**Kick-off: low-profile lifting AGV, 1,000 kg**

Plant operators who move goods in standing racks want a driverless carrier that drives under a rack, lifts it, carries it and sets it down. They run the machines themselves, with their own fitters, and pay for every repair. We plan 150 a year.

**What it must do**
- Carry 1,000 kg, with the load's centre up to 100 mm off the middle and 1.2 m above the floor.
- Stand no higher than 350 mm with the lift down, without the open-centred load table that each site adds.
- Pass between rack legs 1,100 mm apart.
- Raise the load at least 45 mm within 10 s, and hold it without power.
- Travel at 1.1 m/s or more.
- Turn on the spot inside a 2 m circle while the load keeps its heading, half a turn within 5 s.
- Stop, loaded and from full speed, within 1.2 m of detecting a person. ISO 3691-4 applies.

**Where it works**
- Indoors, on dusty concrete. Under one vehicle the floor may be out of flat by 5 mm, and the machine must still drive and brake.
- Position codes are already glued to the floor and under the racks.
- Charging docks exist. They press two contacts against the vehicle's long side, one 52 mm above the other, their middle 215 mm above the floor. They give 58 V and 50 A to a 51.2 V battery. Plan for 4 hours away from the dock.

**Upkeep**
- A site fitter changes a worn drive tyre with hand tools and without realigning anything.
- A dead vehicle can be pushed out of the aisle.

**Our means**
We have machining, sheet-metal work, welding, painting and an assembly hall. Regular suppliers cover castings, forgings, mouldings, extrusions, gears, rubber, heat treatment, plating, circuit boards, and standard drives and controls.

**Design reasoning**

**1. What the brief loads**

The load weighs 9.8 kN and the vehicle is estimated at 338 kg, so 13.1 kN stands on the floor. I reckon strength and tipping with a ramp of 0.9 m/s² in a stop and 0.5 m/s² sideways in a bend, which is more than the controller allows. At 1.2 m height these shift the load's line of action by 110 mm and 61 mm, on top of the 100 mm offset.

**2. The drive axle runs through the turning centre**

Two driven wheels stand on a line through the middle of the load ring. The bumper corners then sweep a circle of 1.75 m. With the axle 500 mm further back, the same body would sweep 2.67 m. The load's centre also stays put while the body turns beneath it.

**3. Three rocking axles keep six wheels down**

- On a rigid frame, a 5 mm dip can unload a drive wheel.
- Sprung drive wheels fail when empty. Set for the loaded 2.6 kN each, they push with 5.2 kN against a vehicle of 3.3 kN.
- So each drive wheel shares a rocker with a rear caster, and a cross beam carries the front casters.

The rocker pivots lie 250 mm behind the ring's axis and the beam's pivot 520 mm ahead. This puts about 40% of the weight on the drive wheels at rest and an estimated 38% in a stop, with the load centred and its own centre about 0.8 m up. The controller ramps down at 0.7 m/s², which then needs a friction of 0.7 / (9.81 × 0.38) = 0.19, or an estimated 0.23 with the load at its limit. A ramp of 0.9 m/s² would need 0.24 and 0.30, which dust can take away. In bends the controller slows the vehicle to keep within 0.2 m/s² sideways, so a stop there needs 0.30 × √(0.7² + 0.2²) / 0.9 = 0.24; with 0.5 m/s² sideways it would need 0.29.

The nearest tipping line lies about 219 mm from the axis when the vehicle drives forward, with its front casters trailing. The worst offset, stop and bend together reach 204 mm towards that line; the vehicle's own weight, left out here, adds to the margin. If the ramp is missed, the brakes alone stop the vehicle at 1.1 m/s²; with 0.2 m/s² sideways that reaches 182 mm.

The rockers are 20 mm S355 plate, laser-cut, with the pin's seat bored. The wheel stands 76 mm outboard of the arm. At the load limit it carries about 4.3 kN and twists the 60 × 20 mm neck with 327 N m, or 51 MPa of shear. Sealed spherical bearings take up tilt left by welding.

**4. Four screws lift, one ring keeps them level**

A scissor with 400 mm arms folded to 60 mm starts at 8.6° and needs 10.5 kN / tan 8.6° = 69 kN of push. A single central screw would stand in the cameras' view. Four Tr36x6 screws leave the middle open.

One motor turns a toothed ring under the lift base, and the ring turns four equal pinions. It is the same slewing bearing as the turntable's, so one spare serves both. The screws' lead angle of 3.3° holds the load while thread friction stays above about 0.06, and the motor has a brake as well.

Each bronze nut carries a chromed steel ram in a bushed aluminium column. Rubber stops at both ends keep an overrun from wedging the screws.

**5. The load ring turns against the body**

A 485 mm four-point slewing bearing sits on a 20 mm steel lift plate, driven through its outer teeth. Its 365 mm bore lets one camera read the rack, and the lift ring's equal bore lets another read the floor. All cables end below the ring, so it needs no slip ring.

A 45 mm skirt hangs under the plate's edge. At full stroke it still reaches 13 mm below the deck's underside, so the 15 mm gap round the plate stays the same. The exception is a notch 100 mm wide and 20 mm high over the lift gearbox, whose edge then stands 3 mm above the deck, where the sinking plate could trap a finger. So a lip 160 mm wide stands on the deck's edge there, as high as the notch. The turntable's pinion is a second exception: its teeth overhang the plate's ear by 6.5 mm and sink to 2 mm above the deck, 8.5 mm from its edge, where they could trap a finger. The ear and its skirt must grow past the teeth, and the deck's opening with them.

The turntable's mesh could draw in a finger too. An acetal guard on the lift plate fills the wedges on both sides of it and roofs it, 6 mm above the ring. A load table may therefore be wider than 464 mm only from 8 mm above the ring upward. Farther than 320 mm from the ring's axis it passes over the lip, whose top lies 6.5 mm below the ring's with the lift down. There the table must start 20 mm above the ring, so that it leaves a finger 25 mm as it sinks.

**6. What each axis needs and has**

| Axis | Needs | Has |
|---|---|---|
| Wheel, each | 47 N m in a stop (1,338 kg × 0.7 × 0.1 m / 2) | 54 N m rated (2.39 × 25 × 0.9); 70 allowed above a creep |
| Wheel bearing | 4.3 kN | 6 kN in the reducer |
| Lift | 10.5 kN with the moving parts | 20 kN (1.91 N m × 40 × 0.85 into the screws at 30%) |
| Turntable | about 220 N m to bring a 1.2 m square rack, 100 mm off centre, to 51°/s in 1 s | 560 N m rated |
| Turntable gearbox | 128 N m at that rating, 183 peak | 130 and 190 |

**7. Seeing people, and stopping**

Each end has a laser scanner in a slot 112 to 162 mm above the floor and 78 mm deep, with a switching bumper below. The scanner's protective field reaches 1.5 m at full speed, which the controller holds to 1.1 m/s. The drives ramp down first; then their torque is cut and the wheel brakes drop.

A spring-return key puts a separate small battery on the wheel brakes, so a dead vehicle can roll.

**8. Power and cables**

A 51.2 V, 50 Ah iron-phosphate pack lies at the rear. Two copper bars, 52 mm apart, meet the dock. Their contactor closes only at rest on the dock, so the bars are dead on the road.

The harness stays on the chassis, 12 mm under the deck, and crosses each wheel in a duct. Cables to the rockers and the lift plate hang in free loops, held by slit grommets.

**9. Making 150 a year**

- **Chassis:** a 6 mm S355 plate with 60 × 30 × 4 tubes, MAG welded. The pivot pads are tapped and reamed after welding through one jig, so the holes must be reachable from above.
- **Shell:** 2 mm DC01, laser-cut, with the ends rolled round 110 mm corners and TIG welded. This volume doesn't justify press tools for 1.5 m panels. Flat sides and single-radius corners keep it to cutting, bending and rolling.
- **Deck:** 4 mm S235, laser-cut, because people will step on it. I take the strip beside the lift plate as a beam 370 mm long and 179 mm wide, without the side rim's help. A person of 100 kg then bends it by 5 mm, with 190 MPa; the harness lies 12 mm below. A 2 mm deck would see 760 MPa.
- **Brackets and covers:** laser-cut and bent, with an inside radius of one thickness.
- **Lift base:** 20 mm aluminium plate. All gear centres are bored in one clamping.
- **Screws, nuts, rams, columns, hubs:** turned. Pinions are hobbed and case-hardened.
- **Charging insulators, mesh guard:** milled acetal.
- **Bought:** motors, reducers, slewing rings, bearings, casters, tyres, scanners, drives, battery and controls.

**10. Assembly and service**

1. Weld, drill, ream and coat the chassis; press in the dowels.
2. Build both rockers and the beam with their wheels, and lower them onto the dowels.
3. Fit the wheel covers with their ducts.
4. Build the lift on a bench, wind the rams to one height, then put the pinions on. One tooth is 6 / 44 = 0.14 mm of lift.
5. Lower the lift in; add plate, turntable, mesh guard, panels and battery.
6. Lower the finished shell over everything, plug it in and close the deck.

For a tyre, the fitter takes off deck and shell, raises the vehicle by about 170 mm, undoes six wheel screws, draws the wheel outward and takes it down through the belly plate. The new tyre is pressed onto its hub in a workshop. The reducer stays on its dowels, so the wheel's toe is untouched.

**11. Check against the brief**

| Target | Verdict |
|---|---|
| 1,000 kg, 100 mm off, 1.2 m high | Met by calculation: 204 of 219 mm, without the vehicle's own weight; tilt test to follow |
| Height 350 mm | Met: 324.5 mm over the mesh guard |
| Between legs 1,100 mm apart | Met: 987 mm over the charging bars |
| Lift 45 mm in 10 s | Met: 50 mm in 6.7 s |
| Hold without power | Met by screw and brake: greased steel on bronze has a friction of about 0.1, and the screw holds above 0.06; with none at all, the brake would see 10,500 N × 0.006 m / (2π × 40) = 0.25 N m |
| 1.1 m/s | Met: 1.1 m/s, held there for dust; the drives could reach 1.26 |
| 2 m circle | Met: 1.75 m |
| Half a turn in 5 s, heading kept | Met: about 4.5 s, with 1 s to reach 51°/s and 1 s to stop |
| Stop in 1.2 m | To be tested: 0.86 m of ramp, 1.1² / (2 × 0.7), plus reaction |
| ISO 3691-4 | To be assessed |
| 5 mm out of flat | Met: the beam needs 1.1° at worst and has 1.5° |
| Docks and codes | Docks met: bars at the given heights. Codes to be tested: cameras look up and down, the lower from 158 mm above the floor, but their reading distance must be matched to the sites' codes |
| 4 hours | To be tested: 2,560 Wh allows a mean of 640 W |
| Tyre change with hand tools, without realigning | Missed in part: nothing needs realigning, but the vehicle must be jacked up and the new tyre needs a press |
| Pushing a dead vehicle | Brakes release; push force to be tested |
| 150 a year | Processes suit it; not costed |

**Weak spots**
- A tyre change means lifting off the shell and jacking up the vehicle. Each site's first vehicle comes with a spare wheel, its tyre pressed on, and a hand jack whose toe fits the 30 mm under the belly plate, with stands to hold the vehicle up. The operators must still say whether exchanging wheels will do; if not, the hub needs a tyre that screws on.
- Dust can still take the friction below the 0.23 that a stop needs with the load at its limit, or 0.24 in a bend; stops on dusty concrete, straight and in bends, must prove that grip. A stop by the brakes alone needs about 0.30 × 1.1 / 0.9 = 0.37, so on dust the wheels may slide; how far must be measured too, and the scanners' fields set to it.
- Away from the mesh guard the turntable's teeth are open on top, so dirt reaches them and the load table must cover them. The pinion's outer teeth stay bare as well; nothing meshes there, and the guard's edges stand 2 mm from them.
- The deck bears a person standing on it, but it is a cover, not a step. Each half weighs 17 kg.
- The mass must be weighed. At 390 kg a stop takes 49 N m a wheel, still under the rated 54.

I won't release the design before the open tests above are passed, the plate's ear covers the pinion and the operators have answered on the tyre.

design.py (build123d, millimetres) builds the pieces and their assembly, and ends with product, the parts list, where each made piece names the folder of its shop programs. Its other words: bodies: what moves as one, the first standing still; joins: how the copies of a body hold; joints: a tree, each at 0 in the pose drawn; stops: copies that meet at the end of a range; couples: gears, screws, belts and cables; rolls: how it runs on the floor; cables: drawn only; order: each copy with the way it comes from, and how far; show: about six seconds of the product at work; along: threaded on before the wire is fixed; carries: the load of its use; yearly: how many are made in a year; spec: the ratings, loads, sizes and flows of such a product; drives: what moves each axis; tools: tool points with their payload. Part 1 of 4:

FILE: design.py
"""Low-profile lifting AGV: differential drive on three rocking axles, four-screw lift, turntable ring; 1,000 kg payload."""

import functools
import math
import re

from build123d import *

# The front is -y, the charging side +x; the origin lies on the floor under the ring.

# ---------------------------------------------------------------- stock and standard holes
SHEET, BEND_R = 2, 2
BRACKET_T, STRIP_T, PAD_T, PLATE_T = 4, 5, 12, 20
FACING = 1  # milled off a pad or a sole
FACED_T = PAD_T - FACING
WELD_GAP = 0.2
CLEARANCE = {3: 3.4, 4: 4.5, 5: 5.5, 6: 6.6, 8: 9, 10: 11}
PITCH = {3: 0.5, 4: 0.7, 5: 0.8, 6: 1, 8: 1.25, 10: 1.5}
SUNK_HEAD = 2.24  # ISO 10642: head over thread diameter
LEAD_IN, DRILL_POINT = 0.5, 0.3
CLINCH_HOLE, STUD_HOLE = 5.4, 4  # for M4 self-clinching nuts and studs
WASHER_M6 = (6.4, 17, 3)  # DIN 7349

# ---------------------------------------------------------------- shell
LENGTH, WIDTH, CORNER_R = 1500, 980, 110
SKIRT_Z, LIP_Z, DECK_Z = 30, 45, 290
SKIN_TOP = DECK_Z - SHEET
SIDE_X, END_Y = WIDTH / 2, LENGTH / 2
CORNER_X, CORNER_Y = SIDE_X - CORNER_R, END_Y - CORNER_R
SEAM_Y, APRON_RELIEF = 630, (115, 3)
SLOT_LOW, SLOT_HIGH, SLOT_Y, SHELF_Y = 112, 162, 672, 664
SLOT_WALL_L, SLOT_PORT, SLOT_PORT_X = 966, (40, 8), 85
WELL_R, WELL_Y, WELL_BACK = 42, 692, 685
LIGHT_Z, LIGHT_H, LIGHT_MID, LIGHT_ARC = 212, 18, 47, 81
RECESS_DEEP, RECESS_R = 30, 6
BUTTON_RECESS, BUTTON_X, BUTTON_Z, BUTTON_PITCH, BUTTON_HOLE = (110, 54), 257, 212, 56, 22.5
VENT_D, VENT_X, VENT_PITCH = 3, -48, 8
SOCKET_RECESS, SOCKET_Y, SOCKET_Z, SOCKET_HOLE, SOCKET_SCREW_PITCH = (110, 110), -420, 178, 48, 56
ISOLATOR_Y, FITTING_DEEP, STUD_OFF, BUTTON_LEAD_PITCH = 300, 40, 14, 4
CUP_D, CUP_WALL, CUP_Y, CUP_Z, ANTENNA_HOLE = 100, 5, 340, 165, 16.5
DOCK_Y, DOCK_Z, DOCK_HOLE = -319, (205, 268), 18.5
CHARGER, CHARGER_R, CHARGER_T, CHARGER_Y, CHARGER_Z = (150, 96), 20, 6, -180, 215
BAR, BAR_T, BAR_SUNK, BAR_PLAY, BAR_PITCH, BAR_SCREW_PITCH = (130, 26), 4, 3, 0.5, 52, 54
CHARGER_WINDOW, BACKING, BACKING_R, BACKING_T, BACKING_BOSS = (100, 76), (124, 96), 10, 8, SHEET
BOSS = (CHARGER_WINDOW[0] - 0.6, CHARGER_WINDOW[1] - 0.6)
COVER, COVER_SCREW_X, COVER_SCREW_Z = (168, 51), 70, 185
LUG_T, LUG_D, LUG_L = 1.5, 9, 28
SLEEVE_D, SLEEVE_BORE, SLEEVE_HOLE, SLEEVE_FLANGE = 12, 5.3, 12.5, (18, 3)
SLEEVE_L = CHARGER_T - BAR_SUNK + SHEET + BACKING_T + 1.2  # both plastics, the skin and its powder may stack 0.8 over size
SPRING_WASHER = (5.3, 11, 1.2)  # DIN 6796 M5, pressed flat
SCANNER_WINDOW, SCANNER_WINDOW_Z = (112, 34), 189
SCANNER_Y, SCANNER_W, SCANNER_TOP, SCANNER_HOLE = 700, 60, 214, 54
SCANNER_SCREW_X, SCANNER_FOOT_X, SCANNER_PLUG_X, SCANNER_PLUG_Z = 18, 48, 16, -24
RIM_W = 30
DECK_INSET, DECK_END_PITCH, DECK_SIDE_Y, DECK_SEAM = 20, 240, (68, 340, 612), 0.5
DECK_LAP, DECK_LAP_X = (160, 40), 370
DECK_T, DECK_LIP = 4, (160, 26)
DECK_TOP = SKIN_TOP + DECK_T
FOOT, FOOT_SCREW_X, FOOT_Y, FOOT_HOLE = (52, 40), 447, (-590, -250, 250, 590), 11
BUMPER_OUT, BUMPER_Z, BUMPER_H, BUMPER_END = 25, 25, 19, 632
RAIL_T = 3

# ---------------------------------------------------------------- chassis
BELLY_T, SHELL_PLAY = 6, 4
BELLY_Z = SKIRT_Z + BELLY_T
TUBE_W, TUBE_H, TUBE_WALL, TUBE_R, TUBE_X, TUBE_Y = 30, 60, 4, 6, 265, 370
FRAME_Z = BELLY_Z + TUBE_H
POST_W, POST_WALL = 20, 2
BLOCK_W, SIDE_BLOCK_Y, END_BLOCK_X, DOWEL_D, DOWEL_PITCH = 35, 185, 75, 8, 30
BLOCK_TAP, DOWEL_SEAT, POST_TAP = 24, 14, 14
RIB_T, RIB_LOW = 8, 26
CAMERA_WINDOW, CASTER_WINDOW, WHEEL_WINDOW_Y, WHEEL_DRAW = 306, 200, 104, 30
END_WINDOW, END_WINDOW_AT = (350, 56), (215, 700)
GUARD_D, GUARD_WALL, GUARD_H, GUARD_PORT, GUARD_PORT_H = 320, 3, 58, 24, 43
PROP_Y, PROP_KNEE, PROP_HEAD = 80, 200, (285, 312)
PASS_PLATE, PASS_LOW, PASS_Z, PASS_X, PASS_HOLE, PASS_SLOT, GROMMET_BORE = (106, 44), 30, 271, (290, 330, 360), 16, 12, 11

# ---------------------------------------------------------------- running gear
WHEEL_D, WHEEL_W, TRACK, HUB_D = 200, 60, 806, 160
CHEEK_D, CHEEK_T, TYRE_RING_BORE, TYRE_RING_PCD = 168, 3, 136, 150  # the shoulder and the ring beside the tyre's band
AXLE_Z = WHEEL_D / 2
ARM_X, PIVOT_Y, PIVOT_Z, BEAM_Y = 327, 250, 105, -520  # the pivots' line lies just behind the ring, and leaves 40% of the loaded weight on the drive wheels
SWING, DROOP = 3, 2.25  # a rocker's buffer meets it at DROOP, before the rear bumper can reach the floor
BEAM_SWING, BEAM_STOP = 1.5, 1.8  # the beam meets its buffer, then a nose rib; the front bumper would reach the floor at 2.6
CRANK_DEEP, CRANK_R, CRANK_THROAT, CRANK_BACK = 60, 20, 75, (100, 175)  # a rocker's neck over its reducer; throat and back are measured from the axle
PIN_D, PIN_PLAY, PIN_COLLAR, PIN_JOURNAL = 30, 0.06, 36, 21
PIN_SPAN, PIN_INBOARD = 95, 22  # from shoulder to shoulder, and from a rocker's middle to its inner shoulder
BEARING_BORE, BEARING_D = 25, 52  # the bore of every bearing, and the outside of the 3205 under the lift screws
PIVOT_BEARING_D, PIVOT_BALL_D, PIVOT_INNER_W, PIVOT_OUTER_W, END_FLOAT = 42, 35.5, 20, 16, 0.1  # ISO 12240-1 spherical plain bearing GE 25
PEDESTAL_FOOT, PEDESTAL_R, PEDESTAL_SCREW, PEDESTAL_HOLE = (128, 20), 32, 49, 37
PEDESTAL_SEAT = (PIVOT_INNER_W + PIVOT_OUTER_W) / 2 + END_FLOAT
PEDESTAL_DOWEL, REDUCER_DOWEL, DOWEL_SLIP, DOWEL_ROOM = (8, 20), (6, 20), 0.03, 10
DIAMOND_SHANK, DIAMOND_LAND, DIAMOND_FLANK = 10, 1, 30
PIVOT_PAD, PAD_WINDOW, PAD_RELIEF = (140, 145), (110, 70), 14
PEDESTAL_H = PIVOT_Z - BELLY_Z - FACED_T
BUFFER_D, BUFFER_H, BUFFER_AT = 25, 30, 110
ARM_SOLE, BEAM_SOLE = (round((PIVOT_Z - BELLY_Z - BUFFER_H) * math.cos(math.radians(a)) - (BUFFER_AT + BUFFER_D / 2) * math.sin(math.radians(a)), 1) for a in (SWING, BEAM_SWING))
DROOP_AT = round(((PIVOT_Z - BELLY_Z - BUFFER_H) * math.cos(math.radians(DROOP)) - ARM_SOLE) / math.sin(math.radians(DROOP)) - BUFFER_D / 2)
NOSE_RIB_LOW = round(PIVOT_Z - BELLY_Z - BEAM_SOLE - (PIVOT_PAD[0] / 2 + RIB_T) * math.tan(math.radians(BEAM_STOP)), 1)
CASTER_H, CASTER_D, CASTER_TRAIL, CASTER_HOLES, CASTER_PLATE_T, CASTER_PAD = 135, 100, 35, (80, 60), 6, (112, 92)
REAR_CASTER_Y, FRONT_CASTER_X = 560, 250
REDUCER_W, REDUCER_H, REDUCER_HOLES, REDUCER_PAD = 80, 110, (54, 70), (80, 100)
REDUCER_FACE, REDUCER_NECK, REDUCER_RATIO = 58, 115, 25
WHEEL_PILOT, WHEEL_PCD, WHEEL_WEB, HUB_RIM = 40, 70, 12, 10
WHEEL_COVER_X, WHEEL_COVER_W, WHEEL_COVER_Y, WHEEL_COVER_H, WHEEL_COVER_FOOT, WHEEL_COVER_PITCH = TRACK / 2, 66, 120, 191, 12, 40
DUCT, DUCT_X, DUCT_LIP = (90, 210), 391, 20
DUCT_Z = BELLY_Z + WHEEL_COVER_H + SHEET / 2
# Servo motors: frame, length, pilot, bolt circle, screw, flange, shaft, shaft length, key, and the plugs from the tail
TRAVEL_MOTOR = dict(frame=80, length=165, pilot=70, pcd=90, screw=6, flange=10, shaft=19, nose=35, key=6, plugs={"motor": 75, "brake": 45, "encoder": 15})
LIFT_MOTOR = dict(frame=60, length=155, pilot=50, pcd=70, screw=5, flange=8, shaft=14, nose=30, key=5, plugs={"motor": 45, "encoder": 15})
PLUG_H, BOARD_PLUG_H = 16, 10

# ---------------------------------------------------------------- lift and turntable
MODULE, RING_TEETH, PINION_TEETH, BACKLASH = 2.5, 192, 44, 0.12
MESH_R = MODULE * (RING_TEETH + PINION_TEETH) / 2
RING_BORE, RACE_D, RING_H, RING_RISE = 365, 420, 25, 4
RING_PCD, TABLE_PCD, RING_POSE = 392, 446, -6
COLUMN_ANGLE, TURN_ANGLE = 56, 214
LIFT_ANGLE, LIFT_MOTOR_ANGLE = 270, 50
LIFT_PLATE, LIFT_PLATE_R, PLATE_GAP, EAR_R = (530, 620), 70, 15, 51
PLATE_Z = DECK_Z - PLATE_T
SKIM, RING_SEAT_D, RAM_SEAT_W, RAM_SEAT_R = 0.5, 424, 104, 25  # milled seats in the lift plate
RING_Z = DECK_Z - SKIM
RING_DOWEL, RING_DOWEL_SEAT, RING_DOWEL_SLOT, GREASE_ANGLE, GREASE_SPOT, GREASE_HOLE = (6, 24), 8, (8, 6.05), 134, (70, 232), 30
RAM_HOLES, COUNTERBORE_D, COUNTERBORE_DEEP = (70, 75), 15, 9
STROKE, OVERTRAVEL, OVERRUN = 50, 1, 5  # the buffers lie OVERTRAVEL under the stroke and OVERRUN above it
LIFT_SKIRT_H, LIFT_SKIRT_SEAM, LIFT_SKIRT_NOTCH, EAR_FLANK, EAR_FOOT_R = 45, 1, (100, 20), 55, 16
TAB_W, TAB_L, TAB_HOLE, TAB_X, TAB_Y = 30, 23, 5, 80, (-60, 160)
MESH_GUARD_R, MESH_GUARD_BORE, MESH_GUARD_PLAY, MESH_GUARD_SEAT = 92, 468, 2, 27
MESH_GUARD_ROOM = RING_Z + RING_RISE + RING_H + MESH_GUARD_PLAY - DECK_Z
MESH_GUARD_H, MESH_GUARD_SCREWS = MESH_GUARD_ROOM + 4, [(-249, -88), (-225, -241)]
BASE_Z = FRAME_Z + PLATE_T
BASE, BASE_R, BASE_HOLE, DOWEL_HOLE = (504, 700), 10, 300, 8.3
SHAFT_D, KEY_W, KEY_L, KEYSEAT_DEEP, KEYWAY_TO = 20, 6, 20, 3.5, 12.8  # DIN 6885 key
SPLINES, SPLINE_ROOT, SPLINE_TIP, SPLINE_W, OUTPUT_D = 6, 21, 25, 5, 30  # ISO 14 spline 6 x 21 x 25 on both gearboxes
PINION_FACE, PINION_HUB_D, PINION_HUB_H, WASHER_D, WASHER_T, SHAFT_L = 23, 32, 8, 44, 6, 24.5
SHOULDER_T = PINION_HUB_H - RING_RISE
GEARBOX_D, GEARBOX_PILOT, GEARBOX_PCD, GEARBOX_AXIS, GEARBOX_NECK, PILOT_DEEP, HUB_HOLE = 80, 60, 70, 90, 70, 4, 36
LIFT_RATIO, TURN_RATIO = 40, 80
SCREW_D, SCREW_LEAD, SCREW_RELIEF, THRUST_W = 36, 6, 28, 20.6  # Tr36x6 on a 3205 bearing
THRUST_Z = FRAME_Z + SHOULDER_T
SCREW_ROOT, NUT_CORE, NUT_ROOT, GROOVE_W, FLANK_ANGLE = 29, 30, 37, 2.1, 30
COLLAR_L, RELIEF_L = 7, 12
NUT_Z, NUT_L, NUT_D, NUT_FLANGE_D, NUT_FLANGE_T, NUT_PCD, NUT_CHAMFER = 148, 40, 48, 64, 8, 56, 3
NUT_BUFFER, STOP_PIN, STOP_PIN_AT, STOP_PIN_OUT, STOP_PIN_HOLE = (37.5, 45, 4), (4, 12), 10, 3, (4.2, 3.5)
SCREW_TOP = NUT_Z + NUT_L + NUT_BUFFER[2] + STROKE + OVERRUN
RAM_D, RAM_BORE, RAM_PCD, RAM_FLANGE, RAM_FLANGE_HOLE = 65, 46, 55.5, (94, 99), 30
RAM_FLANGE_T, STOP_RING_T = PAD_T - SKIM, 6
RAM_TOP = PLATE_Z + SKIM - RAM_FLANGE_T
RAM_L = RAM_TOP - NUT_Z - NUT_FLANGE_T
COLUMN_D, COLUMN_ROOM, COLUMN_LIP, COLUMN_FLOOR, COLUMN_PCD, BUSH_D, BUSH_L = 90, 67, 46, 12, 78, 70, 40
COLUMN_H = RAM_TOP - OVERTRAVEL - STOP_RING_T - BASE_Z
PORT_D, PORT_H, PORT_ANGLE = 8, 55, 225
SMALL_TAP, RAM_TAP, COLUMN_TAP, SHAFT_TAP = 10, 16, 18, 17  # depths of blind threads
HOME_ANGLE, HOME_FLAT, HOME_W, HOME_REACH, HOME_SCREW_PITCH = 100, 179, 64, 18, 44
LIMIT_X, LIMIT_Y, LIMIT_W, LIMIT_TOP, LIMIT_HOLE, LIMIT_SET = -92, 159, 54, 262, 12.5, 4
LIMIT_SPOTS = ((0, 180), (-14, 226), (14, 230))  # x and z of the sensors: lift down, lift up, overrun
FLAG_Y, FLAG_W, FLAG_LOW, BRACKET_FOOT, HEAVY_FOOT = 183, 42, 178, 15, 20
STAND_X, STAND_Y, STAND_W, STAND_TOP, STAND_HOLES = -85, -170, 56, 260, ((-13, 205), (13, 205), (13, 245))
LIMIT_SCREW_PITCH, FLAG_SCREW_PITCH = 26, 16
CAMERA_Z, CAMERA_SPAN, CAMERA_BRIDGE_W, CAMERA_SCREW_Y, CAMERA_FOOT_PITCH = 210, 158, 56, 33, 32

# ---------------------------------------------------------------- electrics
PANEL_Z, PANEL_T, PANEL_POST_D = 196, 6, 12
PANEL_TOP = PANEL_Z + PANEL_T
PANEL, PANEL_Y, PANEL_HOLES = (800, 250), -520, (385, 220)
SHELF_X, SHELF_BACK, WING_X, WING_Y = (205, 428), 648, (290, 410), (145, 395)  # each rear shelf has a wing that reaches forward over its rocker
SHELF_POSTS = [(220, 410), (415, 410), (415, 634), (220, 634), (385, 157)]
BATTERY, BATTERY_Y, STRAP_W, TRAY_LIP = (340, 236, 190), 512, 50, 30
FOAM_L, FOAM_T, FOAM_ROOM = 300, 6, 4
STRAP_H = SHEET + BATTERY[2] + FOAM_ROOM
BATTERY_Z = BELLY_Z + SHEET
BATTERY_PORTS = {"plus": (-120, 58, 8), "minus": (-120, -62, 8), "data": (120, -62, 4)}
BOARD, BOARD_R, BOARD_T, BOARD_AT, BOARD_HOLES, BOARD_PROP, SPACER_H = (170, 100), 3, 1.6, (130, -580), (160, 90), (10, 29), 10
EAR_OUT, EAR_T, SOCKET_H = 8, 4, 8


def rows_of(per_row, pitch, **plugs):
    """Plugs in rows about the middle of a lid, from their cables' diameters."""
    rows = math.ceil(len(plugs) / per_row)
    return {name: (pitch * (k % per_row - (per_row - 1) / 2), pitch * ((rows - 1) / 2 - k // per_row), d) for k, (name, d) in enumerate(plugs.items())}


# Boxed units: size, and each plug's place on the lid with its cable's diameter
UNITS = {
    "Servo drive": ((130, 90, 30), {"supply": (0, -30, 8), "motor": (20, 0, 10), "encoder": (-20, 0, 6), "bus_in": (-50, 30, 4), "bus_out": (50, 30, 4), "logic": (-50, -30, 4), "safety": (50, -30, 6),
                                    "limit": (0, 30, 4)}),
    "Controller": ((180, 110, 38), rows_of(5, 30, battery=4, radio=4, bus=4, camera_up=4, camera_down=4, pendant=4, rear_scanner=4, front_scanner=4, safety=4, board=4)),
    "Wireless client": ((100, 90, 28), rows_of(2, 40, left=4, right=4, supply=4, data=4)),
    "Safety controller": ((110, 90, 38), rows_of(5, 20, drive_4=6, drive_3=6, drive_1=6, rear_scanner=6, pilot=4, drive_2=6, coil_1=4, coil_2=4, rear_stop=4, rear_reset=4,
                                                 brakes=4, precharge=4, supply=4, rear_bumper=4, front_bumper=4, controller=4, front_scanner=6, front_reset=4, front_stop=4, coil_3=4)),
    "Drive fuse block": ((110, 70, 32), rows_of(4, 26, resistor=8, drive_2=8, drive_4=8, plus=8, minus=8, drive_1=8, drive_3=8)),
    "Control fuse block": ((86, 50, 32), rows_of(4, 20, drive_2=4, drive_4=4, drive_3=4, drive_1=4, supply=6, brakes=4, board=6)),
    "Brake relay": ((86, 50, 32), rows_of(3, 24, left=4, supply=4, right=4, battery=4, key=4, control=4)),
    "Brake battery": ((80, 44, 36), rows_of(1, 0, out=4)),
    "Brake resistor": ((150, 60, 30), {"supply": (-55, 0, 8)}),
    "Terminal block": ((100, 30, 32), rows_of(5, 20, a=8, b=8, c=8, d=8, e=8)),
    "Contactor": ((56, 56, 32), {"feed": (-12, 10, 8), "load": (12, 10, 8), "coil": (0, -18, 4), "aux_in": (18, -18, 4), "aux_out": (-18, -18, 4)}),
    "Precharge relay": ((70, 40, 30), rows_of(3, 20, coil=4, feed=8, load=8)),
    **{kind: ((76, width, 32), rows_of(2, 40, a=8, b=d)) for kind, width, d in (("Fuse holder", 32, 8), ("Socket fuse", 26, 6), ("Converter fuse", 26, 4))},
    "Converter": ((150, 90, 32), {"plus": (55, 15, 4), "minus": (55, -15, 4), "out": (-55, 0, 6)}),
}
# Their places: x, y and turn
UNIT_SPOTS = {
    "Servo drive": [(x, -450, 0) for x in (310, -310, 130, -130)],  # right wheel, left wheel, lift, turntable
    "Controller": [(-130, -580, 0)], "Safety controller": [(300, -580, 0)], "Drive fuse block": [(0, -500, 90)], "Control fuse block": [(-310, -545, 0)], "Brake relay": [(-310, -610, 0)],
    "Terminal block": [(-390, 470, 90), (-245, 462, 90)],  # plus, minus
    "Contactor": [(-320, 470, 90), (-320, 580, 90), (326, 470, 90), (326, 580, 90)],  # two for the drives, one for the bars, one for the hand socket
    "Fuse holder": [(-245, 585, 90), (240, 470, 90)],  # main, bars
    "Precharge relay": [(-390, 590, 90)], "Wireless client": [(-345, 245, 90)], "Brake battery": [(255, 585, 90)],
    "Socket fuse": [(-276, 590, -90)], "Converter fuse": [(-350, 375, 0)],  # each beside the terminal that feeds it
    "Converter": [(350, 275, 90)], "Brake resistor": [(388, 522, 90)]}


# ================================================================ places and patterns
def polar(r, angle):
    return r * math.cos(math.radians(angle)), r * math.sin(math.radians(angle))


def circle_of(pcd, count, start=0):
    return [polar(pcd / 2, start + 360 * k / count) for k in range(count)]


def corners_of(dx, dy):
    return [(sx * dx / 2, sy * dy / 2) for sx, sy in ((1, 1), (-1, 1), (-1, -1), (1, -1))]


def moved(spots, centres, turn=0):
    """The spots, turned, about each centre."""
    c, s = polar(1, turn)
    return [(cx + x * c - y * s, cy + x * s + y * c) for cx, cy in centres for x, y in spots]


def ear_holes(kind, spot):
    reach = UNITS[kind][0][0] / 2 + EAR_OUT
    return moved([(-reach, 0), (reach, 0)], [spot[:2]], spot[2])


SIDES = (1, -1)
DECK_END_SCREWS = [(DECK_END_PITCH * (k - 1.5), DECK_INSET - END_Y) for k in range(4)]
DECK_SCREWS = DECK_END_SCREWS + [(s * (SIDE_X - DECK_INSET), -y) for s in SIDES for y in DECK_SIDE_Y]
SIDE_RIM_SCREWS = [(s * y, 0) for s in SIDES for y in DECK_SIDE_Y]
CASTER_SPOTS = [(s * ARM_X, REAR_CASTER_Y) for s in SIDES] + [(s * FRONT_CASTER_X, BEAM_Y) for s in SIDES]
COLUMN_ANGLES = (COLUMN_ANGLE, 180 - COLUMN_ANGLE, 180 + COLUMN_ANGLE, -COLUMN_ANGLE)
COLUMN_SPOTS = [polar(MESH_R, a) for a in COLUMN_ANGLES]
TURN_SPOT, LIFT_SPOT = polar(MESH_R, TURN_ANGLE), polar(MESH_R, LIFT_ANGLE)
SIDE_BLOCK_X, END_BLOCK_Y = TUBE_X - (TUBE_W + BLOCK_W) / 2, TUBE_Y - (TUBE_W + BLOCK_W) / 2
SEAT_BLOCK_SPOTS = corners_of(2 * SIDE_BLOCK_X, 2 * SIDE_BLOCK_Y) + [(-s * END_BLOCK_X, s * END_BLOCK_Y) for s in SIDES]
BASE_SCREWS = SEAT_BLOCK_SPOTS + [(s * END_BLOCK_X, s * END_BLOCK_Y) for s in SIDES]
BASE_DOWELS = [(s * (END_BLOCK_X + DOWEL_PITCH), s * END_BLOCK_Y) for s in SIDES]
RING_SCREWS, RING_DOWELS = circle_of(RING_PCD, 6, 30), circle_of(RING_PCD, 2)
PLATE_SCREWS = moved(corners_of(*RAM_HOLES), COLUMN_SPOTS)
COLUMN_SCREWS = moved(circle_of(COLUMN_PCD, 4), COLUMN_SPOTS)
TURN_GEARBOX_SCREWS = moved(circle_of(GEARBOX_PCD, 4, 45), [TURN_SPOT])
LIFT_GEARBOX_SCREWS = moved(circle_of(GEARBOX_PCD, 4, 45), [LIFT_SPOT], LIFT_MOTOR_ANGLE - 90)
CAMERA_FEET = corners_of(CAMERA_FOOT_PITCH, 2 * (CAMERA_SPAN + HEAVY_FOOT))
LIMIT_FEET = [(LIMIT_X + s * LIMIT_SCREW_PITCH / 2, LIMIT_Y + HEAVY_FOOT) for s in SIDES]
STAND_FEET = [(STAND_X + s * LIMIT_SCREW_PITCH / 2, STAND_Y - HEAVY_FOOT) for s in SIDES]
BRACKET_SCREWS = CAMERA_FEET + LIMIT_FEET + STAND_FEET
FLAG_FEET = [(LIMIT_X + s * FLAG_SCREW_PITCH / 2, FLAG_Y + BRACKET_FOOT) for s in SIDES]
BUFFER_SPOTS = [(s * ARM_X, PIVOT_Y + y) for s in SIDES for y in (BUFFER_AT, -DROOP_AT)] + [(e * BUFFER_AT, BEAM_Y) for e in SIDES]
WHEEL_COVER_HOLES = corners_of(WHEEL_COVER_PITCH, 2 * (WHEEL_COVER_Y + WHEEL_COVER_FOOT))
WHEEL_COVER_SCREWS = moved(WHEEL_COVER_HOLES, [(s * WHEEL_COVER_X, 0) for s in SIDES])
SHELL_SCREWS = [(s * FOOT_SCREW_X, y) for s in SIDES for y in FOOT_Y]
STRAP_X = BATTERY[0] / 2 + SHEET + 0.5
STRAP_SCREWS = [(s * (STRAP_X + BRACKET_FOOT), BATTERY_Y) for s in SIDES]
PEDESTAL_SCREWS = corners_of(2 * PEDESTAL_SCREW, PIN_SPAN + PLATE_T)
PEDESTAL_DOWELS = [(0, s * (PIN_SPAN + PLATE_T) / 2) for s in SIDES]
REDUCER_DOWELS = [(s * REDUCER_HOLES[0] / 2, 0) for s in SIDES]
PAD_HOLES = PEDESTAL_SCREWS + PEDESTAL_DOWELS
PAD_RELIEFS = moved(PAD_HOLES, [(s * (ARM_X + PIN_SPAN / 2 - PIN_INBOARD), PIVOT_Y) for s in SIDES], 90) + moved(PAD_HOLES, [(0, BEAM_Y)])
# Each lift skirt's tabs: x and y of the middle of its sheet, and the way inward
SKIRT_TABS = {s: [(s * (LIFT_PLATE[0] - SHEET) / 2, y, 90 + 90 * s) for y in TAB_Y] + [(s * TAB_X, e * (LIFT_PLATE[1] - SHEET) / 2, -90 * e) for e in SIDES] for s in SIDES}
SKIRT_SCREWS = {s: [moved([(BRACKET_FOOT, 0)], [(x, y)], turn)[0] for x, y, turn in SKIRT_TABS[s]] for s in SIDES}
PANEL_SCREWS = [(k * PANEL_HOLES[0], s * PANEL_HOLES[1] / 2) for k in (-1, 0, 1) for s in SIDES]
PANEL_POST_SPOTS = moved(PANEL_SCREWS, [(0, PANEL_Y)]) + [(-s * x, y) for s in SIDES for x, y in SHELF_POSTS]
UNIT_TAPS = [hole for kind, spots in UNIT_SPOTS.items() for spot in spots for hole in ear_holes(kind, spot)]
PANEL_TAPS = [(x, y - PANEL_Y) for x, y in UNIT_TAPS if y < 0]
SHELF_TAPS = {s: [(x, y) for x, y in UNIT_TAPS if y > 0 and s * x > 0] for s in SIDES}
BOARD_SCREWS = corners_of(*BOARD_HOLES) + [(s * BOARD_PROP[0], s * BOARD_PROP[1]) for s in SIDES]
SPACER_SPOTS = moved(BOARD_SCREWS, [BOARD_AT])
BAR_SPOTS = [(0, s * BAR_PITCH / 2) for s in SIDES]
TERMINALS, BAR_ENDS = ([(s * BAR_SCREW_PITCH / 2, y) for _, y in BAR_SPOTS] for s in SIDES)
SOCKET_SCREWS = corners_of(SOCKET_SCREW_PITCH, SOCKET_SCREW_PITCH)
SOCKET_PLUGS = dict(zip(("plus", "pilot", "coil", "minus"), corners_of(STUD_OFF, STUD_OFF)))
VENTS = [(VENT_X, VENT_PITCH * k) for k in range(-2, 3)]
BOARD_PLUGS = {
    **{name: (-60 + 20 * k, 40) for k, name in enumerate(("rear left lamp", "rear start", "home", "lift up", "lift down", "rear right lamp"))},
    **{name: (-60 + 20 * k, -40) for k, name in enumerate(("front left lamp", "front start", "radio", "safety", "dock low", "dock high", "front right lamp"))},
    "controller": (-70, 0), "supply": (70, 0)}


# ================================================================ shared features
def lead_ins(spots, d, z, flip=False):
    """Chamfers the mouths of bores at height z."""
    with Locations([Pos(x, y, z) * Rot(180 * flip, 0, 0) * Pos(0, 0, -LEAD_IN / 2) for x, y in spots]):
        Cone(d / 2, d / 2 + LEAD_IN, LEAD_IN, mode=Mode.SUBTRACT)


def holes(spots, d, z=0, deep=None):
    """Holes down from height z: through, or blind."""
    with Locations([(x, y, z) for x, y in spots]):
        Hole(d / 2, deep)


def pin_hole(place, d, deep):
    """A blind hole down from the place, ending in the drill's point."""
    with Locations(place * Pos(0, 0, -deep)):
        Cylinder(d / 2, deep, align=(Align.CENTER, Align.CENTER, Align.MIN), mode=Mode.SUBTRACT)
        Cone(0, d / 2, DRILL_POINT * d, align=(Align.CENTER, Align.CENTER, Align.MAX), mode=Mode.SUBTRACT)


def sunk_holes(spots, thread, z, flip=False):
    """Countersunk clearance holes for ISO 10642 screws, from above or from below."""
    with Locations([Pos(x, y, z) * Rot(180 * flip, 0, 0) for x, y in spots]):
        CounterSinkHole(CLEARANCE[thread] / 2, (SUNK_HEAD * thread + 0.1) / 2, counter_sink_angle=90)


def rod(d, z0, z1, at=(0, 0), mode=Mode.ADD):
    with Locations((*at, (z0 + z1) / 2)):
        Cylinder(d / 2, abs(z1 - z0), mode=mode)


def block(dx, dy, z0, z1, at=(0, 0), mode=Mode.ADD):
    with Locations((*at, (z0 + z1) / 2)):
        Box(dx, dy, abs(z1 - z0), mode=mode)


def section(points):
    """Half the section of a round piece, as (radius, z), ready to revolve about z."""
    with BuildSketch(Plane.XZ) as half:
        with BuildLine():
            Polyline(*points, close=True)
        make_face()
    return half.sketch


def outline(points, radius=0):
    """A polygon with all its corners rounded."""
    with BuildSketch() as flat:
        with BuildLine():
            FilletPolyline(*points, radius=radius, close=True) if radius else Polyline(*points, close=True)
        make_face()
    face = flat.sketch.face()
    return face if face.normal_at().Z > 0 else -face


def folded(points, plane=Plane.XZ, t=SHEET):
    """The section of a bent sheet whose middle runs through the points; the inside radius is one thickness."""
    path = [Vector(p) for p in points]
    ways = [(b - a).normalized() for a, b in zip(path, path[1:])]
    lefts = [Vector(-w.Y, w.X) for w in ways]
    mitres = [lefts[0], *((a + b) / (1 + a.dot(b)) for a, b in zip(lefts, lefts[1:])), lefts[-1]]
    turns = [math.copysign(1, a.cross(b).Z) for a, b in zip(ways, ways[1:])]
    with BuildSketch(plane) as strip:
        with BuildLine():
            faces = {side: [p + m * (side * t / 2) for p, m in zip(path, mitres)] for side in SIDES}
            Polyline(*faces[1], *faces[-1][::-1], close=True)
        make_face()
        for side in SIDES:
            for corner, turn in zip(faces[side][1:], turns):
                fillet(strip.vertices().sort_by_distance(corner)[0], t + t * (turn != side))
    return strip.sketch


def hat(half_span, height, foot, plane, t=SHEET):
    """A top-hat section standing on z = 0; half_span and height go to the middle of the sheet."""
    half = [(half_span + foot, t / 2), (half_span, t / 2), (half_span, height)]
    return folded(half + [(-u, v) for u, v in half[::-1]], plane, t)


def band(r0, r1, arc):
    """A ring sector about +x."""
    with BuildSketch() as sector:
        Circle(r1)
        Circle(r0, mode=Mode.SUBTRACT)
        add(outline([(0, 0), polar(2 * r1, -arc / 2), (2 * r1, 0), polar(2 * r1, arc / 2)]), mode=Mode.INTERSECT)
    return sector.sketch


def end_plan(outer, inner, back, ahead=0):
    """The front of the body's plan up to y = -back, between two offsets inward; inner None leaves it solid."""
    with BuildSketch() as plan:
        with Locations((0, -ahead)):
            RectangleRounded(WIDTH - 2 * outer, LENGTH - 2 * outer, CORNER_R - outer)
            if inner is not None:
                RectangleRounded(WIDTH - 2 * inner, LENGTH - 2 * inner, CORNER_R - inner, mode=Mode.SUBTRACT)
        with Locations((0, -back)):
            Rectangle(2 * WIDTH, 2 * LENGTH, align=(Align.CENTER, Align.MIN), mode=Mode.SUBTRACT)
    return plan.sketch


def plate_plan(gap):
    """The lift plate's outline with its ear under the pinion, grown by gap."""
    with BuildSketch() as plan:
        RectangleRounded(LIFT_PLATE[0] + 2 * gap, LIFT_PLATE[1] + 2 * gap, LIFT_PLATE_R + gap)
        with Locations(TURN_SPOT):
            Circle(EAR_R + gap)
        fillet([v for v in plan.vertices() if abs(math.dist((v.X, v.Y), TURN_SPOT) - EAR_R - gap) < 0.01 and abs(v.X + LIFT_PLATE[0] / 2 + gap) < 0.01], 20 - gap)
    return plan.sketch


def gear(teeth):
    """An involute spur gear of 20 degrees, with a tooth on +x."""
    pitch_r, alpha = MODULE * teeth / 2, math.radians(20)
    root_r, tip_r = pitch_r - 1.25 * MODULE, pitch_r + MODULE

    def half_tooth(r):
        angle = math.acos(pitch_r * math.cos(alpha) / r)
        return math.degrees((math.pi * MODULE / 2 - BACKLASH) / (2 * pitch_r) + math.tan(alpha) - alpha - math.tan(angle) + angle)

    radii, edges = (root_r, pitch_r - MODULE / 4, tip_r), []
    for k in range(teeth):
        at = 360 * k / teeth
        rise, fall = [polar(r, at - half_tooth(r)) for r in radii], [polar(r, at + half_tooth(r)) for r in radii[::-1]]
        edges += [Edge.make_three_point_arc(*rise), Edge.make_line(rise[-1], fall[0]), Edge.make_three_point_arc(*fall),
                  Edge.make_line(fall[-1], polar(root_r, at + 360 / teeth - half_tooth(root_r)))]
    return Face(Wire(edges))


# ================================================================ shell: one weldment of 2 mm sheet, seams ground flush
def side_skin(recess_at, charging):
    with BuildPart() as skin:
        with BuildSketch():
            with Locations((0, SKIRT_Z)):
                Rectangle(2 * SEAM_Y, SKIN_TOP - SKIRT_Z, align=(Align.CENTER, Align.MIN))
            with Locations((recess_at, SOCKET_Z)):
                RectangleRounded(*SOCKET_RECESS, RECESS_R, mode=Mode.SUBTRACT)
            with Locations((CUP_Y, CUP_Z)):
                Circle(CUP_D / 2, mode=Mode.SUBTRACT)
            if charging:
                with Locations((CHARGER_Y, CHARGER_Z)):
                    RectangleRounded(*CHARGER_WINDOW, RECESS_R, mode=Mode.SUBTRACT)
                with Locations([(DOCK_Y, z) for z in DOCK_Z]):
                    Circle(DOCK_HOLE / 2, mode=Mode.SUBTRACT)
        extrude(amount=SHEET)
    return skin.part


def make_charging_side_skin():
    return side_skin(SOCKET_Y, True)


def make_switch_side_skin():
    return side_skin(-ISOLATOR_Y, False)


def make_end_skin():
    """Front or rear wall, rolled round both corners. The rear one repeats the front"""
    slot_end = polar(2 * CORNER_R, -math.degrees(math.asin((SLOT_Y - CORNER_Y) / CORNER_R)))
    slot = [(CORNER_X, -CORNER_Y), (CORNER_X + slot_end[0], slot_end[1] - CORNER_Y), (CORNER_X + slot_end[0], -LENGTH)]
    with BuildPart() as skin:
        extrude(Pos(0, 0, SLOT_LOW) * end_plan(0, SHEET, SEAM_Y), SKIN_TOP - SLOT_LOW)
        extrude(Pos(0, 0, SLOT_LOW) * outline(slot + [(-x, y) for x, y in slot[::-1]]), SLOT_HIGH - SLOT_LOW, mode=Mode.SUBTRACT)
        for lamp in LAMPS[:2]:
            extrude(lamp * band(CORNER_R - 10, CORNER_R + 10, LIGHT_ARC), LIGHT_H / 2 + 0.2, both=True, mode=Mode.SUBTRACT)
        with BuildSketch(Plane.XZ.offset(END_Y)):
            with Locations([(s * BUTTON_X, BUTTON_Z) for s in SIDES]):
                RectangleRounded(*BUTTON_RECESS, RECESS_R)
            with Locations((0, SCANNER_WINDOW_Z)):
                RectangleRounded(*SCANNER_WINDOW, RECESS_R)
            with Locations([(s * COVER_SCREW_X, COVER_SCREW_Z) for s in SIDES]):
                Circle(CLINCH_HOLE / 2)
        extrude(amount=-SHEET, mode=Mode.SUBTRACT)
    return skin.part


def make_apron():
    """The end wall below the scanner's slot. Its lower edge steps up round both corners, over the bumper's bends."""
    with BuildPart() as apron:
        extrude(Pos(0, 0, LIP_Z) * end_plan(0, SHEET, SEAM_Y), SLOT_LOW - LIP_Z)
        for s in SIDES:
            block(2 * APRON_RELIEF[0], 4 * CORNER_R, LIP_Z, LIP_Z + APRON_RELIEF[1], (s * SIDE_X, -END_Y), Mode.SUBTRACT)
    return apron.part


def make_slot_floor():
    with BuildPart() as floor:
        extrude(end_plan(SHEET + WELD_GAP, None, SHELF_Y), SHEET)
        with BuildSketch():
            with Locations((0, -WELL_Y)):
                Circle(WELL_R)
            with Locations((0, -WELL_BACK)):
                Rectangle(3 * WELL_R, 2 * WELL_R, align=(Align.CENTER, Align.MIN), mode=Mode.SUBTRACT)
        extrude(amount=SHEET, mode=Mode.SUBTRACT)
    return floor.part


def make_light_trap():
    """Matt black floor of the well under the scanner, which keeps stray light from it"""
    with BuildPart() as trap:
        with BuildSketch():
            with Locations((0, (WELL_Y + WELL_R - WELL_BACK) / -2 - WELL_BACK)):
                RectangleRounded(2 * WELL_R + 30, WELL_Y + WELL_R - WELL_BACK + 18, 8)
        extrude(amount=SHEET)
    return trap.part


def make_slot_roof():
    with BuildPart() as roof:
        extrude(end_plan(SHEET + WELD_GAP, None, SHELF_Y), SHEET)
        holes([(0, -SCANNER_Y)], SCANNER_HOLE)
        holes([(s * SCANNER_FOOT_X, -SCANNER_Y) for s in SIDES], STUD_HOLE)
    return roof.part


def make_slot_wall():
    with BuildPart() as wall:
        with BuildSketch():
            Rectangle(SLOT_WALL_L, SLOT_HIGH - SLOT_LOW, align=(Align.CENTER, Align.MIN))
            with Locations([(s * SLOT_PORT_X, 0) for s in SIDES]):
                RectangleRounded(SLOT_PORT[0], 2 * SLOT_PORT[1], 1, mode=Mode.SUBTRACT)
        extrude(amount=SHEET)
    return wall.part


def tray(size):
    """A folded tray with open corners: its floor lies under z = 0, its rim meets the skin."""
    with BuildPart() as folded_tray:
        for plane, across, along in ((Plane.XZ, *size), (Plane.YZ, *size[::-1])):
            half, rim = (across + SHEET) / 2, RECESS_DEEP - SHEET
            extrude(folded([(-half, rim), (-half, -SHEET / 2), (half, -SHEET / 2), (half, rim)], plane), along / 2 - BEND_R, both=True)
    return folded_tray.part


def make_button_tray():
    with BuildPart() as part:
        add(tray(BUTTON_RECESS))
        holes([(s * BUTTON_PITCH / 2, 0) for s in SIDES], BUTTON_HOLE)
        holes(VENTS, VENT_D)
    return part.part


def make_socket_tray():
    with BuildPart() as part:
        add(tray(SOCKET_RECESS))
        holes([(0, 0)], SOCKET_HOLE)
        holes(SOCKET_SCREWS, CLINCH_HOLE)
    return part.part


def make_cup_wall():
    with BuildPart() as wall:
        with BuildSketch():
            Circle(CUP_D / 2 + CUP_WALL)
            Circle(CUP_D / 2, mode=Mode.SUBTRACT)
        extrude(amount=RECESS_DEEP - SHEET)
    return wall.part


def make_cup_floor():
    with BuildPart() as floor:
        with BuildSketch():
            Circle(CUP_D / 2 + 2 * CUP_WALL)
            Circle(ANTENNA_HOLE / 2, mode=Mode.SUBTRACT)
        extrude(amount=SHEET)
    return floor.part


def make_end_rim():
    with BuildPart() as rim:
        extrude(end_plan(SHEET + WELD_GAP, SHEET + RIM_W, SEAM_Y), STRIP_T)
        holes(DECK_END_SCREWS, 5)
    return rim.part


def make_side_rim():
    with BuildPart() as rim:
        with BuildSketch():
            with Locations((0, SHEET - DECK_INSET)):
                Rectangle(2 * SEAM_Y, RIM_W, align=(Align.CENTER, Align.MIN))
        extrude(amount=STRIP_T)
        holes(SIDE_RIM_SCREWS, 5)
    return rim.part


def make_shell_foot():
    """Its wide hole takes up the two weldments' tolerances"""
    with BuildPart() as foot:
        with BuildSketch() as plan:
            with Locations((SIDE_X - SHEET - FOOT_SCREW_X, 0)):
                Rectangle(*FOOT, align=(Align.MAX, Align.CENTER))
            fillet(plan.vertices().group_by(Axis.X)[0], 8)
        extrude(amount=STRIP_T)
        holes([(0, 0)], FOOT_HOLE)
    return foot.part


def deck_half(turn):
    with BuildPart() as deck:
        extrude(Rot(0, 0, turn) * end_plan(0, None, DECK_SEAM / 2), DECK_T)
        extrude(plate_plan(PLATE_GAP), DECK_T, mode=Mode.SUBTRACT)
        holes(moved(DECK_SCREWS, [(0, 0)], turn), CLEARANCE[5])
    return deck.part


def make_front_deck():
    return deck_half(0)


def make_rear_deck():
    return deck_half(180)


def make_deck_lap():
    """Spot-welded under the rear deck; the front deck's edge lies on it"""
    with BuildPart() as lap:
        with BuildSketch():
            RectangleRounded(*DECK_LAP, 3)
        extrude(amount=SHEET)
    return lap.part


def make_deck_lip():
    """Spot-welded on the front deck's edge, as high as the notch in the lift skirt that it faces"""
    with BuildPart() as lip:
        extrude(folded([(-DECK_LIP[1], SHEET / 2), (0, SHEET / 2), (0, LIFT_SKIRT_NOTCH[1])], Plane.YZ), DECK_LIP[0] / 2, both=True)
    return lip.part


def make_scanner_cover():
    with BuildPart() as cover:
        with BuildSketch():
            RectangleRounded(*COVER, 4, align=(Align.CENTER, Align.MIN))
        extrude(amount=SHEET)
        holes([(s * COVER_SCREW_X, COVER_SCREW_Z - SLOT_HIGH) for s in SIDES], CLEARANCE[4])
    return cover.part


def make_scanner_bracket():
    with BuildPart() as bracket:
        extrude(hat(SCANNER_W / 2 + 5, SCANNER_TOP - SLOT_HIGH - SHEET / 2, 22, Plane.XZ), 16, both=True)
        holes([(s * x, 0) for s in SIDES for x in (SCANNER_SCREW_X, SCANNER_FOOT_X)], CLEARANCE[4])
    return bracket.part


def make_lens():
    """Stands 1 mm proud of the corner; its ears are bonded behind the skin."""
    inside = CORNER_R - SHEET - 0.1
    with BuildPart() as lens:
        with BuildSketch():
            add(band(inside - 1, CORNER_R + 1, LIGHT_ARC + 10))
            Rectangle(3 * CORNER_R, 2 * polar(inside, LIGHT_ARC / 2)[1] - 0.4, mode=Mode.INTERSECT)
            add(band(inside - 8, inside, LIGHT_ARC + 14))
        extrude(amount=LIGHT_H)
    return lens.part


def make_led_strip():
    outside = CORNER_R - SHEET - 8.2
    with BuildPart() as strip:
        extrude(band(outside - 3, outside, LIGHT_ARC), 6, both=True)
        block(12, 12, -6, 8, (outside - 8, 0))
    return strip.part


def make_charging_plate():
    with BuildPart() as plate:
        with BuildSketch():
            RectangleRounded(*CHARGER, CHARGER_R)
        extrude(amount=CHARGER_T)
        chamfer(plate.edges().group_by(Axis.Z)[-1], 1)
        with BuildSketch(Plane.XY.offset(CHARGER_T)):
            with Locations(BAR_SPOTS):
                SlotOverall(BAR[0] + BAR_PLAY, BAR[1] + BAR_PLAY)
        extrude(amount=-BAR_SUNK, mode=Mode.SUBTRACT)
        holes(BAR_ENDS, CLEARANCE[5])
        holes(TERMINALS, SLEEVE_HOLE)
    return plate.part


def make_charging_bar():
    screws = [(s * BAR_SCREW_PITCH / 2, 0) for s in SIDES]
    with BuildPart() as bar:
        with BuildSketch():
            SlotOverall(*BAR)
        extrude(amount=BAR_T)
        sunk_holes(screws, 5, BAR_T)
    return bar.part


def make_charging_backing():
    """Its boss sits in the skin's window and keeps the live screws off the steel"""
    with BuildPart() as backing:
        with BuildSketch():
            RectangleRounded(*BACKING, BACKING_R)
        extrude(amount=BACKING_T)
        with BuildSketch(Plane.XY.offset(BACKING_T)):
            RectangleRounded(*BOSS, RECESS_R)
        extrude(amount=BACKING_BOSS)
        holes(BAR_ENDS, CLEARANCE[5])
        holes(TERMINALS, SLEEVE_HOLE)
    return backing.part


SLEEVE_H = SLEEVE_L + SLEEVE_FLANGE[1]
SLEEVE_PROFILE = [(SLEEVE_D / 2 - LEAD_IN, 0), (SLEEVE_D / 2, LEAD_IN), (SLEEVE_D / 2, SLEEVE_L), (SLEEVE_FLANGE[0] / 2, SLEEVE_L), (SLEEVE_FLANGE[0] / 2, SLEEVE_H)]


def make_terminal_sleeve():
    """Carries the current from the bar's back, at z = 0, to the lug: the terminal screw squeezes only metal"""
    with BuildPart() as sleeve:
        revolve(section([(SLEEVE_BORE / 2, 0), *SLEEVE_PROFILE, (SLEEVE_BORE / 2, SLEEVE_H)]), Axis.Z)
    return sleeve.part


def make_cable_lug():
    """Its palm lies on z = 0, its barrel points to +x"""
    with BuildPart() as lug:
        rod(12, 0, LUG_T)
        block(14, LUG_D, 0, LUG_T, (7, 0))
        with Locations(Pos(LUG_L, 0, LUG_D / 2 + 0.2) * Rot(0, 90, 0)):
            Cylinder(LUG_D / 2, LUG_L - 11, align=(Align.CENTER, Align.CENTER, Align.MAX))
        rod(5.3, 0, LUG_T, mode=Mode.SUBTRACT)
    return lug.part


def make_bumper():
    """Switching edge, bent to the rail: flush at the sides and proud at the end. It backs up the scanner, which slows the vehicle to a creep near anything in its way."""
    with BuildPart() as bumper:
        extrude(end_plan(0, BUMPER_OUT, BUMPER_END, BUMPER_OUT), BUMPER_H)
        outer = [e for e in bumper.edges() if e.length > BUMPER_OUT + 1 and (abs(e.center().X) > SIDE_X - 1 or e.center().Y < -END_Y - BUMPER_OUT + 1 or e.geom_type == GeomType.CIRCLE and e.radius > CORNER_R - 1)]
        fillet(outer, 8)
        rod(8, BUMPER_H - 1, BUMPER_H + 6, (SIDE_X - 19, -CORNER_Y))
    return bumper.part


# ---------------------------------------------------------------- fittings: the panel's face is z = 0
def button_body():
    """22 mm threaded barrel with its plug."""
    rod(22, -16, 0)
    rod(20, 8 - FITTING_DEEP, -16)
    rod(12, -FITTING_DEEP, 8 - FITTING_DEEP)


def make_stop_button():
    with BuildPart() as button:
        button_body()
        rod(28, 0, 4)
        rod(18, 4, 14)
        rod(32, 14, 28)
        fillet(button.edges().group_by(Axis.Z)[-1], 5)
    return button.part


def make_push_button():
    with BuildPart() as button:
        button_body()
        revolve(section([(0, 0), (12.5, 0), (12.5, 1.5), (11, 3), (8.5, 3), (8.5, 2), (8, 2), (8, 4), (0, 4)]), Axis.Z)
    return button.part

def make_brake_release():
    """Key switch that springs back when it is let go; the key is out"""
    with BuildPart() as switch:
        button_body()
        rod(29, 0, 10)
        rod(20, 10, 18)
        block(2.5, 9, 4, 18, mode=Mode.SUBTRACT)
    return switch.part


def make_pendant_socket():
    cap = Vector(29, -13, 65)
    with BuildPart() as socket:
        button_body()
        rod(29, 0, 4)
        rod(26, 4, 12)
        rod(18, 5, 12, mode=Mode.SUBTRACT)
        strap = Edge.make_three_point_arc((2, -12, 2), (9, -18, 30), cap + (0, -1, -8))
        with BuildSketch(Plane(strap @ 0, z_dir=strap % 0)):
            Circle(1.8)
        sweep(path=strap)
        with Locations(Plane(cap, z_dir=(0.5, 0.3, 0.8))):
            Cylinder(14, 13)
    return socket.part


def socket_body():
    """Square flange with four screws, on a barrel behind the panel."""
    with BuildSketch() as flange:
        RectangleRounded(74, 74, 8)
    extrude(flange.sketch, 5)
    holes(SOCKET_SCREWS, CLEARANCE[4])
    rod(SOCKET_HOLE - 2, 8 - FITTING_DEEP, 0)


def make_charging_socket():
    with BuildPart() as socket:
        socket_body()
        for spot in SOCKET_PLUGS.values():
            rod(12, -FITTING_DEEP, 8 - FITTING_DEEP, spot)
        revolve(section([(0, 5), (30, 5), (30, 14), (32, 14), (32, 20), (29, 23), (22, 23), (21, 22), (0, 22)]), Axis.Z)
    return socket.part


def make_isolator():
    with BuildPart() as switch:
        socket_body()
        rod(56, 5, 12)
        block(14, 54, 12, 28)
        for s in SIDES:
            rod(16, -FITTING_DEEP, 8 - FITTING_DEEP, (s * STUD_OFF, 0))
    return switch.part


def make_antenna():
    with BuildPart() as antenna:
        rod(50, 0, 27)
        fillet(antenna.edges().group_by(Axis.Z)[-1], 18)
        revolve(section([(0, 0), (39, 0), (39, 4), (25, 8), (0, 8)]), Axis.Z)
        rod(16, -14, 0)
        rod(9, -22, -14)
    return antenna.part


def make_barrel_sensor(d, length):
    """Its sensing face is z = 0, its plug at the far end."""
    with BuildPart() as sensor:
        rod(d, -length, 0)
        rod(d - 8, -0.5, 0, mode=Mode.SUBTRACT)
        rod(9, -length - 8, -length)
    return sensor.part


def make_scanner():
    """Hangs upside down from its foot at z = 0; the hood reaches into the slot"""
    with BuildPart() as scanner:
        with BuildSketch():
            RectangleRounded(SCANNER_W, SCANNER_W, 8)
        extrude(amount=-46)
        revolve(section([(0, -46), (25, -46), (22, -82), (19, -85), (0, -85)]), Axis.Z)
        with Locations([Pos(s * SCANNER_PLUG_X, SCANNER_W / 2, SCANNER_PLUG_Z) * Rot(90, 0, 0) for s in SIDES]):
            Cylinder(6, 2 * SOCKET_H)  # system plug and Ethernet
        holes([(s * SCANNER_SCREW_X, 0) for s in SIDES], 4, 0, 9)
    return scanner.part


# ================================================================ chassis: one weldment
def make_belly_plate():
    """With the shell lifted off, a drive wheel is unscrewed, drawn off its pilot and taken out downward through its window."""
    inset = BUMPER_OUT + RAIL_T + WELD_GAP
    wheel_in, wheel_out, drive_in = (TRACK - WHEEL_W) / 2 - CHEEK_T - 6, (TRACK + WHEEL_W) / 2 + WHEEL_DRAW, ARM_X - REDUCER_W / 2 - 3
    drive_out, tail = ARM_X + REDUCER_W / 2 + 4, -REDUCER_NECK - TRAVEL_MOTOR["length"] - 12
    window = [(drive_in, 64), (drive_in, tail), (drive_out, tail), (drive_out, -WHEEL_WINDOW_Y), (wheel_out, -WHEEL_WINDOW_Y), (wheel_out, WHEEL_WINDOW_Y), (wheel_in, WHEEL_WINDOW_Y), (wheel_in, 64)]
    with BuildPart() as belly:
        with BuildSketch():
            Rectangle(WIDTH - 2 * SHEET - 2 * SHELL_PLAY, 2 * SEAM_Y)
            for turn in (0, 180):
                add(Rot(0, 0, turn) * end_plan(inset, None, SEAM_Y, BUMPER_OUT))
            for s in SIDES:
                add(outline([(s * x, y) for x, y in window], 8), mode=Mode.SUBTRACT)
            with Locations((0, BATTERY_Y)):
                RectangleRounded(BATTERY[0] - 70, BATTERY[1] - 70, 30, mode=Mode.SUBTRACT)
            with Locations(corners_of(2 * END_WINDOW_AT[0], 2 * END_WINDOW_AT[1])):
                RectangleRounded(*END_WINDOW, 25, mode=Mode.SUBTRACT)
        extrude(amount=BELLY_T)
        holes(CASTER_SPOTS, CASTER_WINDOW)
        holes([(0, 0)], CAMERA_WINDOW)
        holes(PANEL_POST_SPOTS, PANEL_POST_D + WELD_GAP)
        holes(PAD_RELIEFS, PAD_RELIEF)
        holes(BUFFER_SPOTS + SHELL_SCREWS, 6)
        holes(WHEEL_COVER_SCREWS + STRAP_SCREWS, 5)
    return belly.part


def tube(w, h, wall, r, length):
    with BuildPart() as cut:
        with BuildSketch():
            RectangleRounded(w, h, r)
            RectangleRounded(w - 2 * wall, h - 2 * wall, r - wall, mode=Mode.SUBTRACT)
        extrude(amount=length / 2, both=True)
    return cut.part


def make_long_tube():
    return tube(TUBE_W, TUBE_H, TUBE_WALL, TUBE_R, 2 * TUBE_Y + TUBE_W)


def make_cross_tube():
    return tube(TUBE_W, TUBE_H, TUBE_WALL, TUBE_R, 2 * TUBE_X - TUBE_W)


def make_deck_post():
    return tube(POST_W, POST_W, POST_WALL, POST_WALL + 1, SKIN_TOP - POST_W - FRAME_Z)


def make_deck_rail():
    return tube(POST_W, POST_W, POST_WALL, POST_WALL + 1, 2 * TUBE_X + POST_W)


def make_deck_prop():
    """Carries the deck's edge beside the lift plate, 20 mm clear of its skirt."""
    heel, toe = TUBE_X - TUBE_W / 2 + TUBE_R + 1, TUBE_X + TUBE_W / 2 - TUBE_R - 1
    with BuildPart() as prop:
        extrude(outline([(heel, FRAME_Z), (toe, FRAME_Z), (PROP_HEAD[0] + toe - heel, PROP_KNEE), (PROP_HEAD[1], SKIN_TOP - 12), (PROP_HEAD[1], SKIN_TOP), (PROP_HEAD[0], SKIN_TOP),
                         (PROP_HEAD[0], PROP_KNEE)]), STRIP_T / 2, both=True)
    return prop.part


def make_gear_guard():
    """Closes the timing gears' chamber against the cameras' shaft. Through its port a grease gun reaches the timing ring's nipple from the turntable's bore."""
    with BuildPart() as guard:
        rod(GUARD_D, 0, GUARD_H)
        holes([(0, 0)], GUARD_D - 2 * GUARD_WALL)
        with Locations(Rot(0, 0, -GREASE_ANGLE) * Pos(GUARD_D / 2, 0, GUARD_PORT_H) * Rot(0, 90, 0)):
            Cylinder(GUARD_PORT / 2, 4 * GUARD_WALL, mode=Mode.SUBTRACT)
    return guard.part


def make_seat_block():
    """The seat blocks are welded with their tops on one flat jig."""
    with BuildPart() as seat:
        block(BLOCK_W, BLOCK_W, -TUBE_H, 0)
        holes([(0, 0)], 10, 0, BLOCK_TAP)
    return seat.part


def make_dowel_block():
    with BuildPart() as seat:
        block(BLOCK_W + DOWEL_PITCH, BLOCK_W, -TUBE_H, 0, (DOWEL_PITCH / 2, 0))
        holes([(0, 0)], 10, 0, BLOCK_TAP)
        holes([(DOWEL_PITCH, 0)], DOWEL_D, 0, DOWEL_SEAT)
        with Locations((DOWEL_PITCH, 0, -DOWEL_SEAT)):  # the drill's point
            Cone(0, DOWEL_D / 2 - 0.1, DRILL_POINT * (DOWEL_D - 0.2), align=(Align.CENTER, Align.CENTER, Align.MAX), mode=Mode.SUBTRACT)
    return seat.part


def rib(length, knee, low):
    """Stands beside a pivot pad and rises to a tube's full height at x = 0. Its weld fills the tube's corners, so it bears on the top and bottom walls; beyond the knee it passes under the rocker."""
    with BuildPart() as web:
        extrude(outline([(0, 0), (length, 0), (length, RIB_LOW - 6), (length - 30, low), (knee, low), (knee / 5, TUBE_H), (0, TUBE_H)]), RIB_T)
    return web.part


def make_nose_rib():
    """Carries the cross beam's pivot back to the front tube. Its upper edge is the beam's solid stop, behind the buffer."""
    return rib(PIVOT_PAD[1] / 2 - BEAM_Y - TUBE_Y - TUBE_W / 2, 110, NOSE_RIB_LOW)


def make_pivot_rib():
    """Two carry each rocker's pivot into the long tube: one in line with a seat block, one just ahead of the rear tube. The rated load bends each with about 45 MPa."""
    return rib(PIVOT_PAD[1], 34, RIB_LOW)
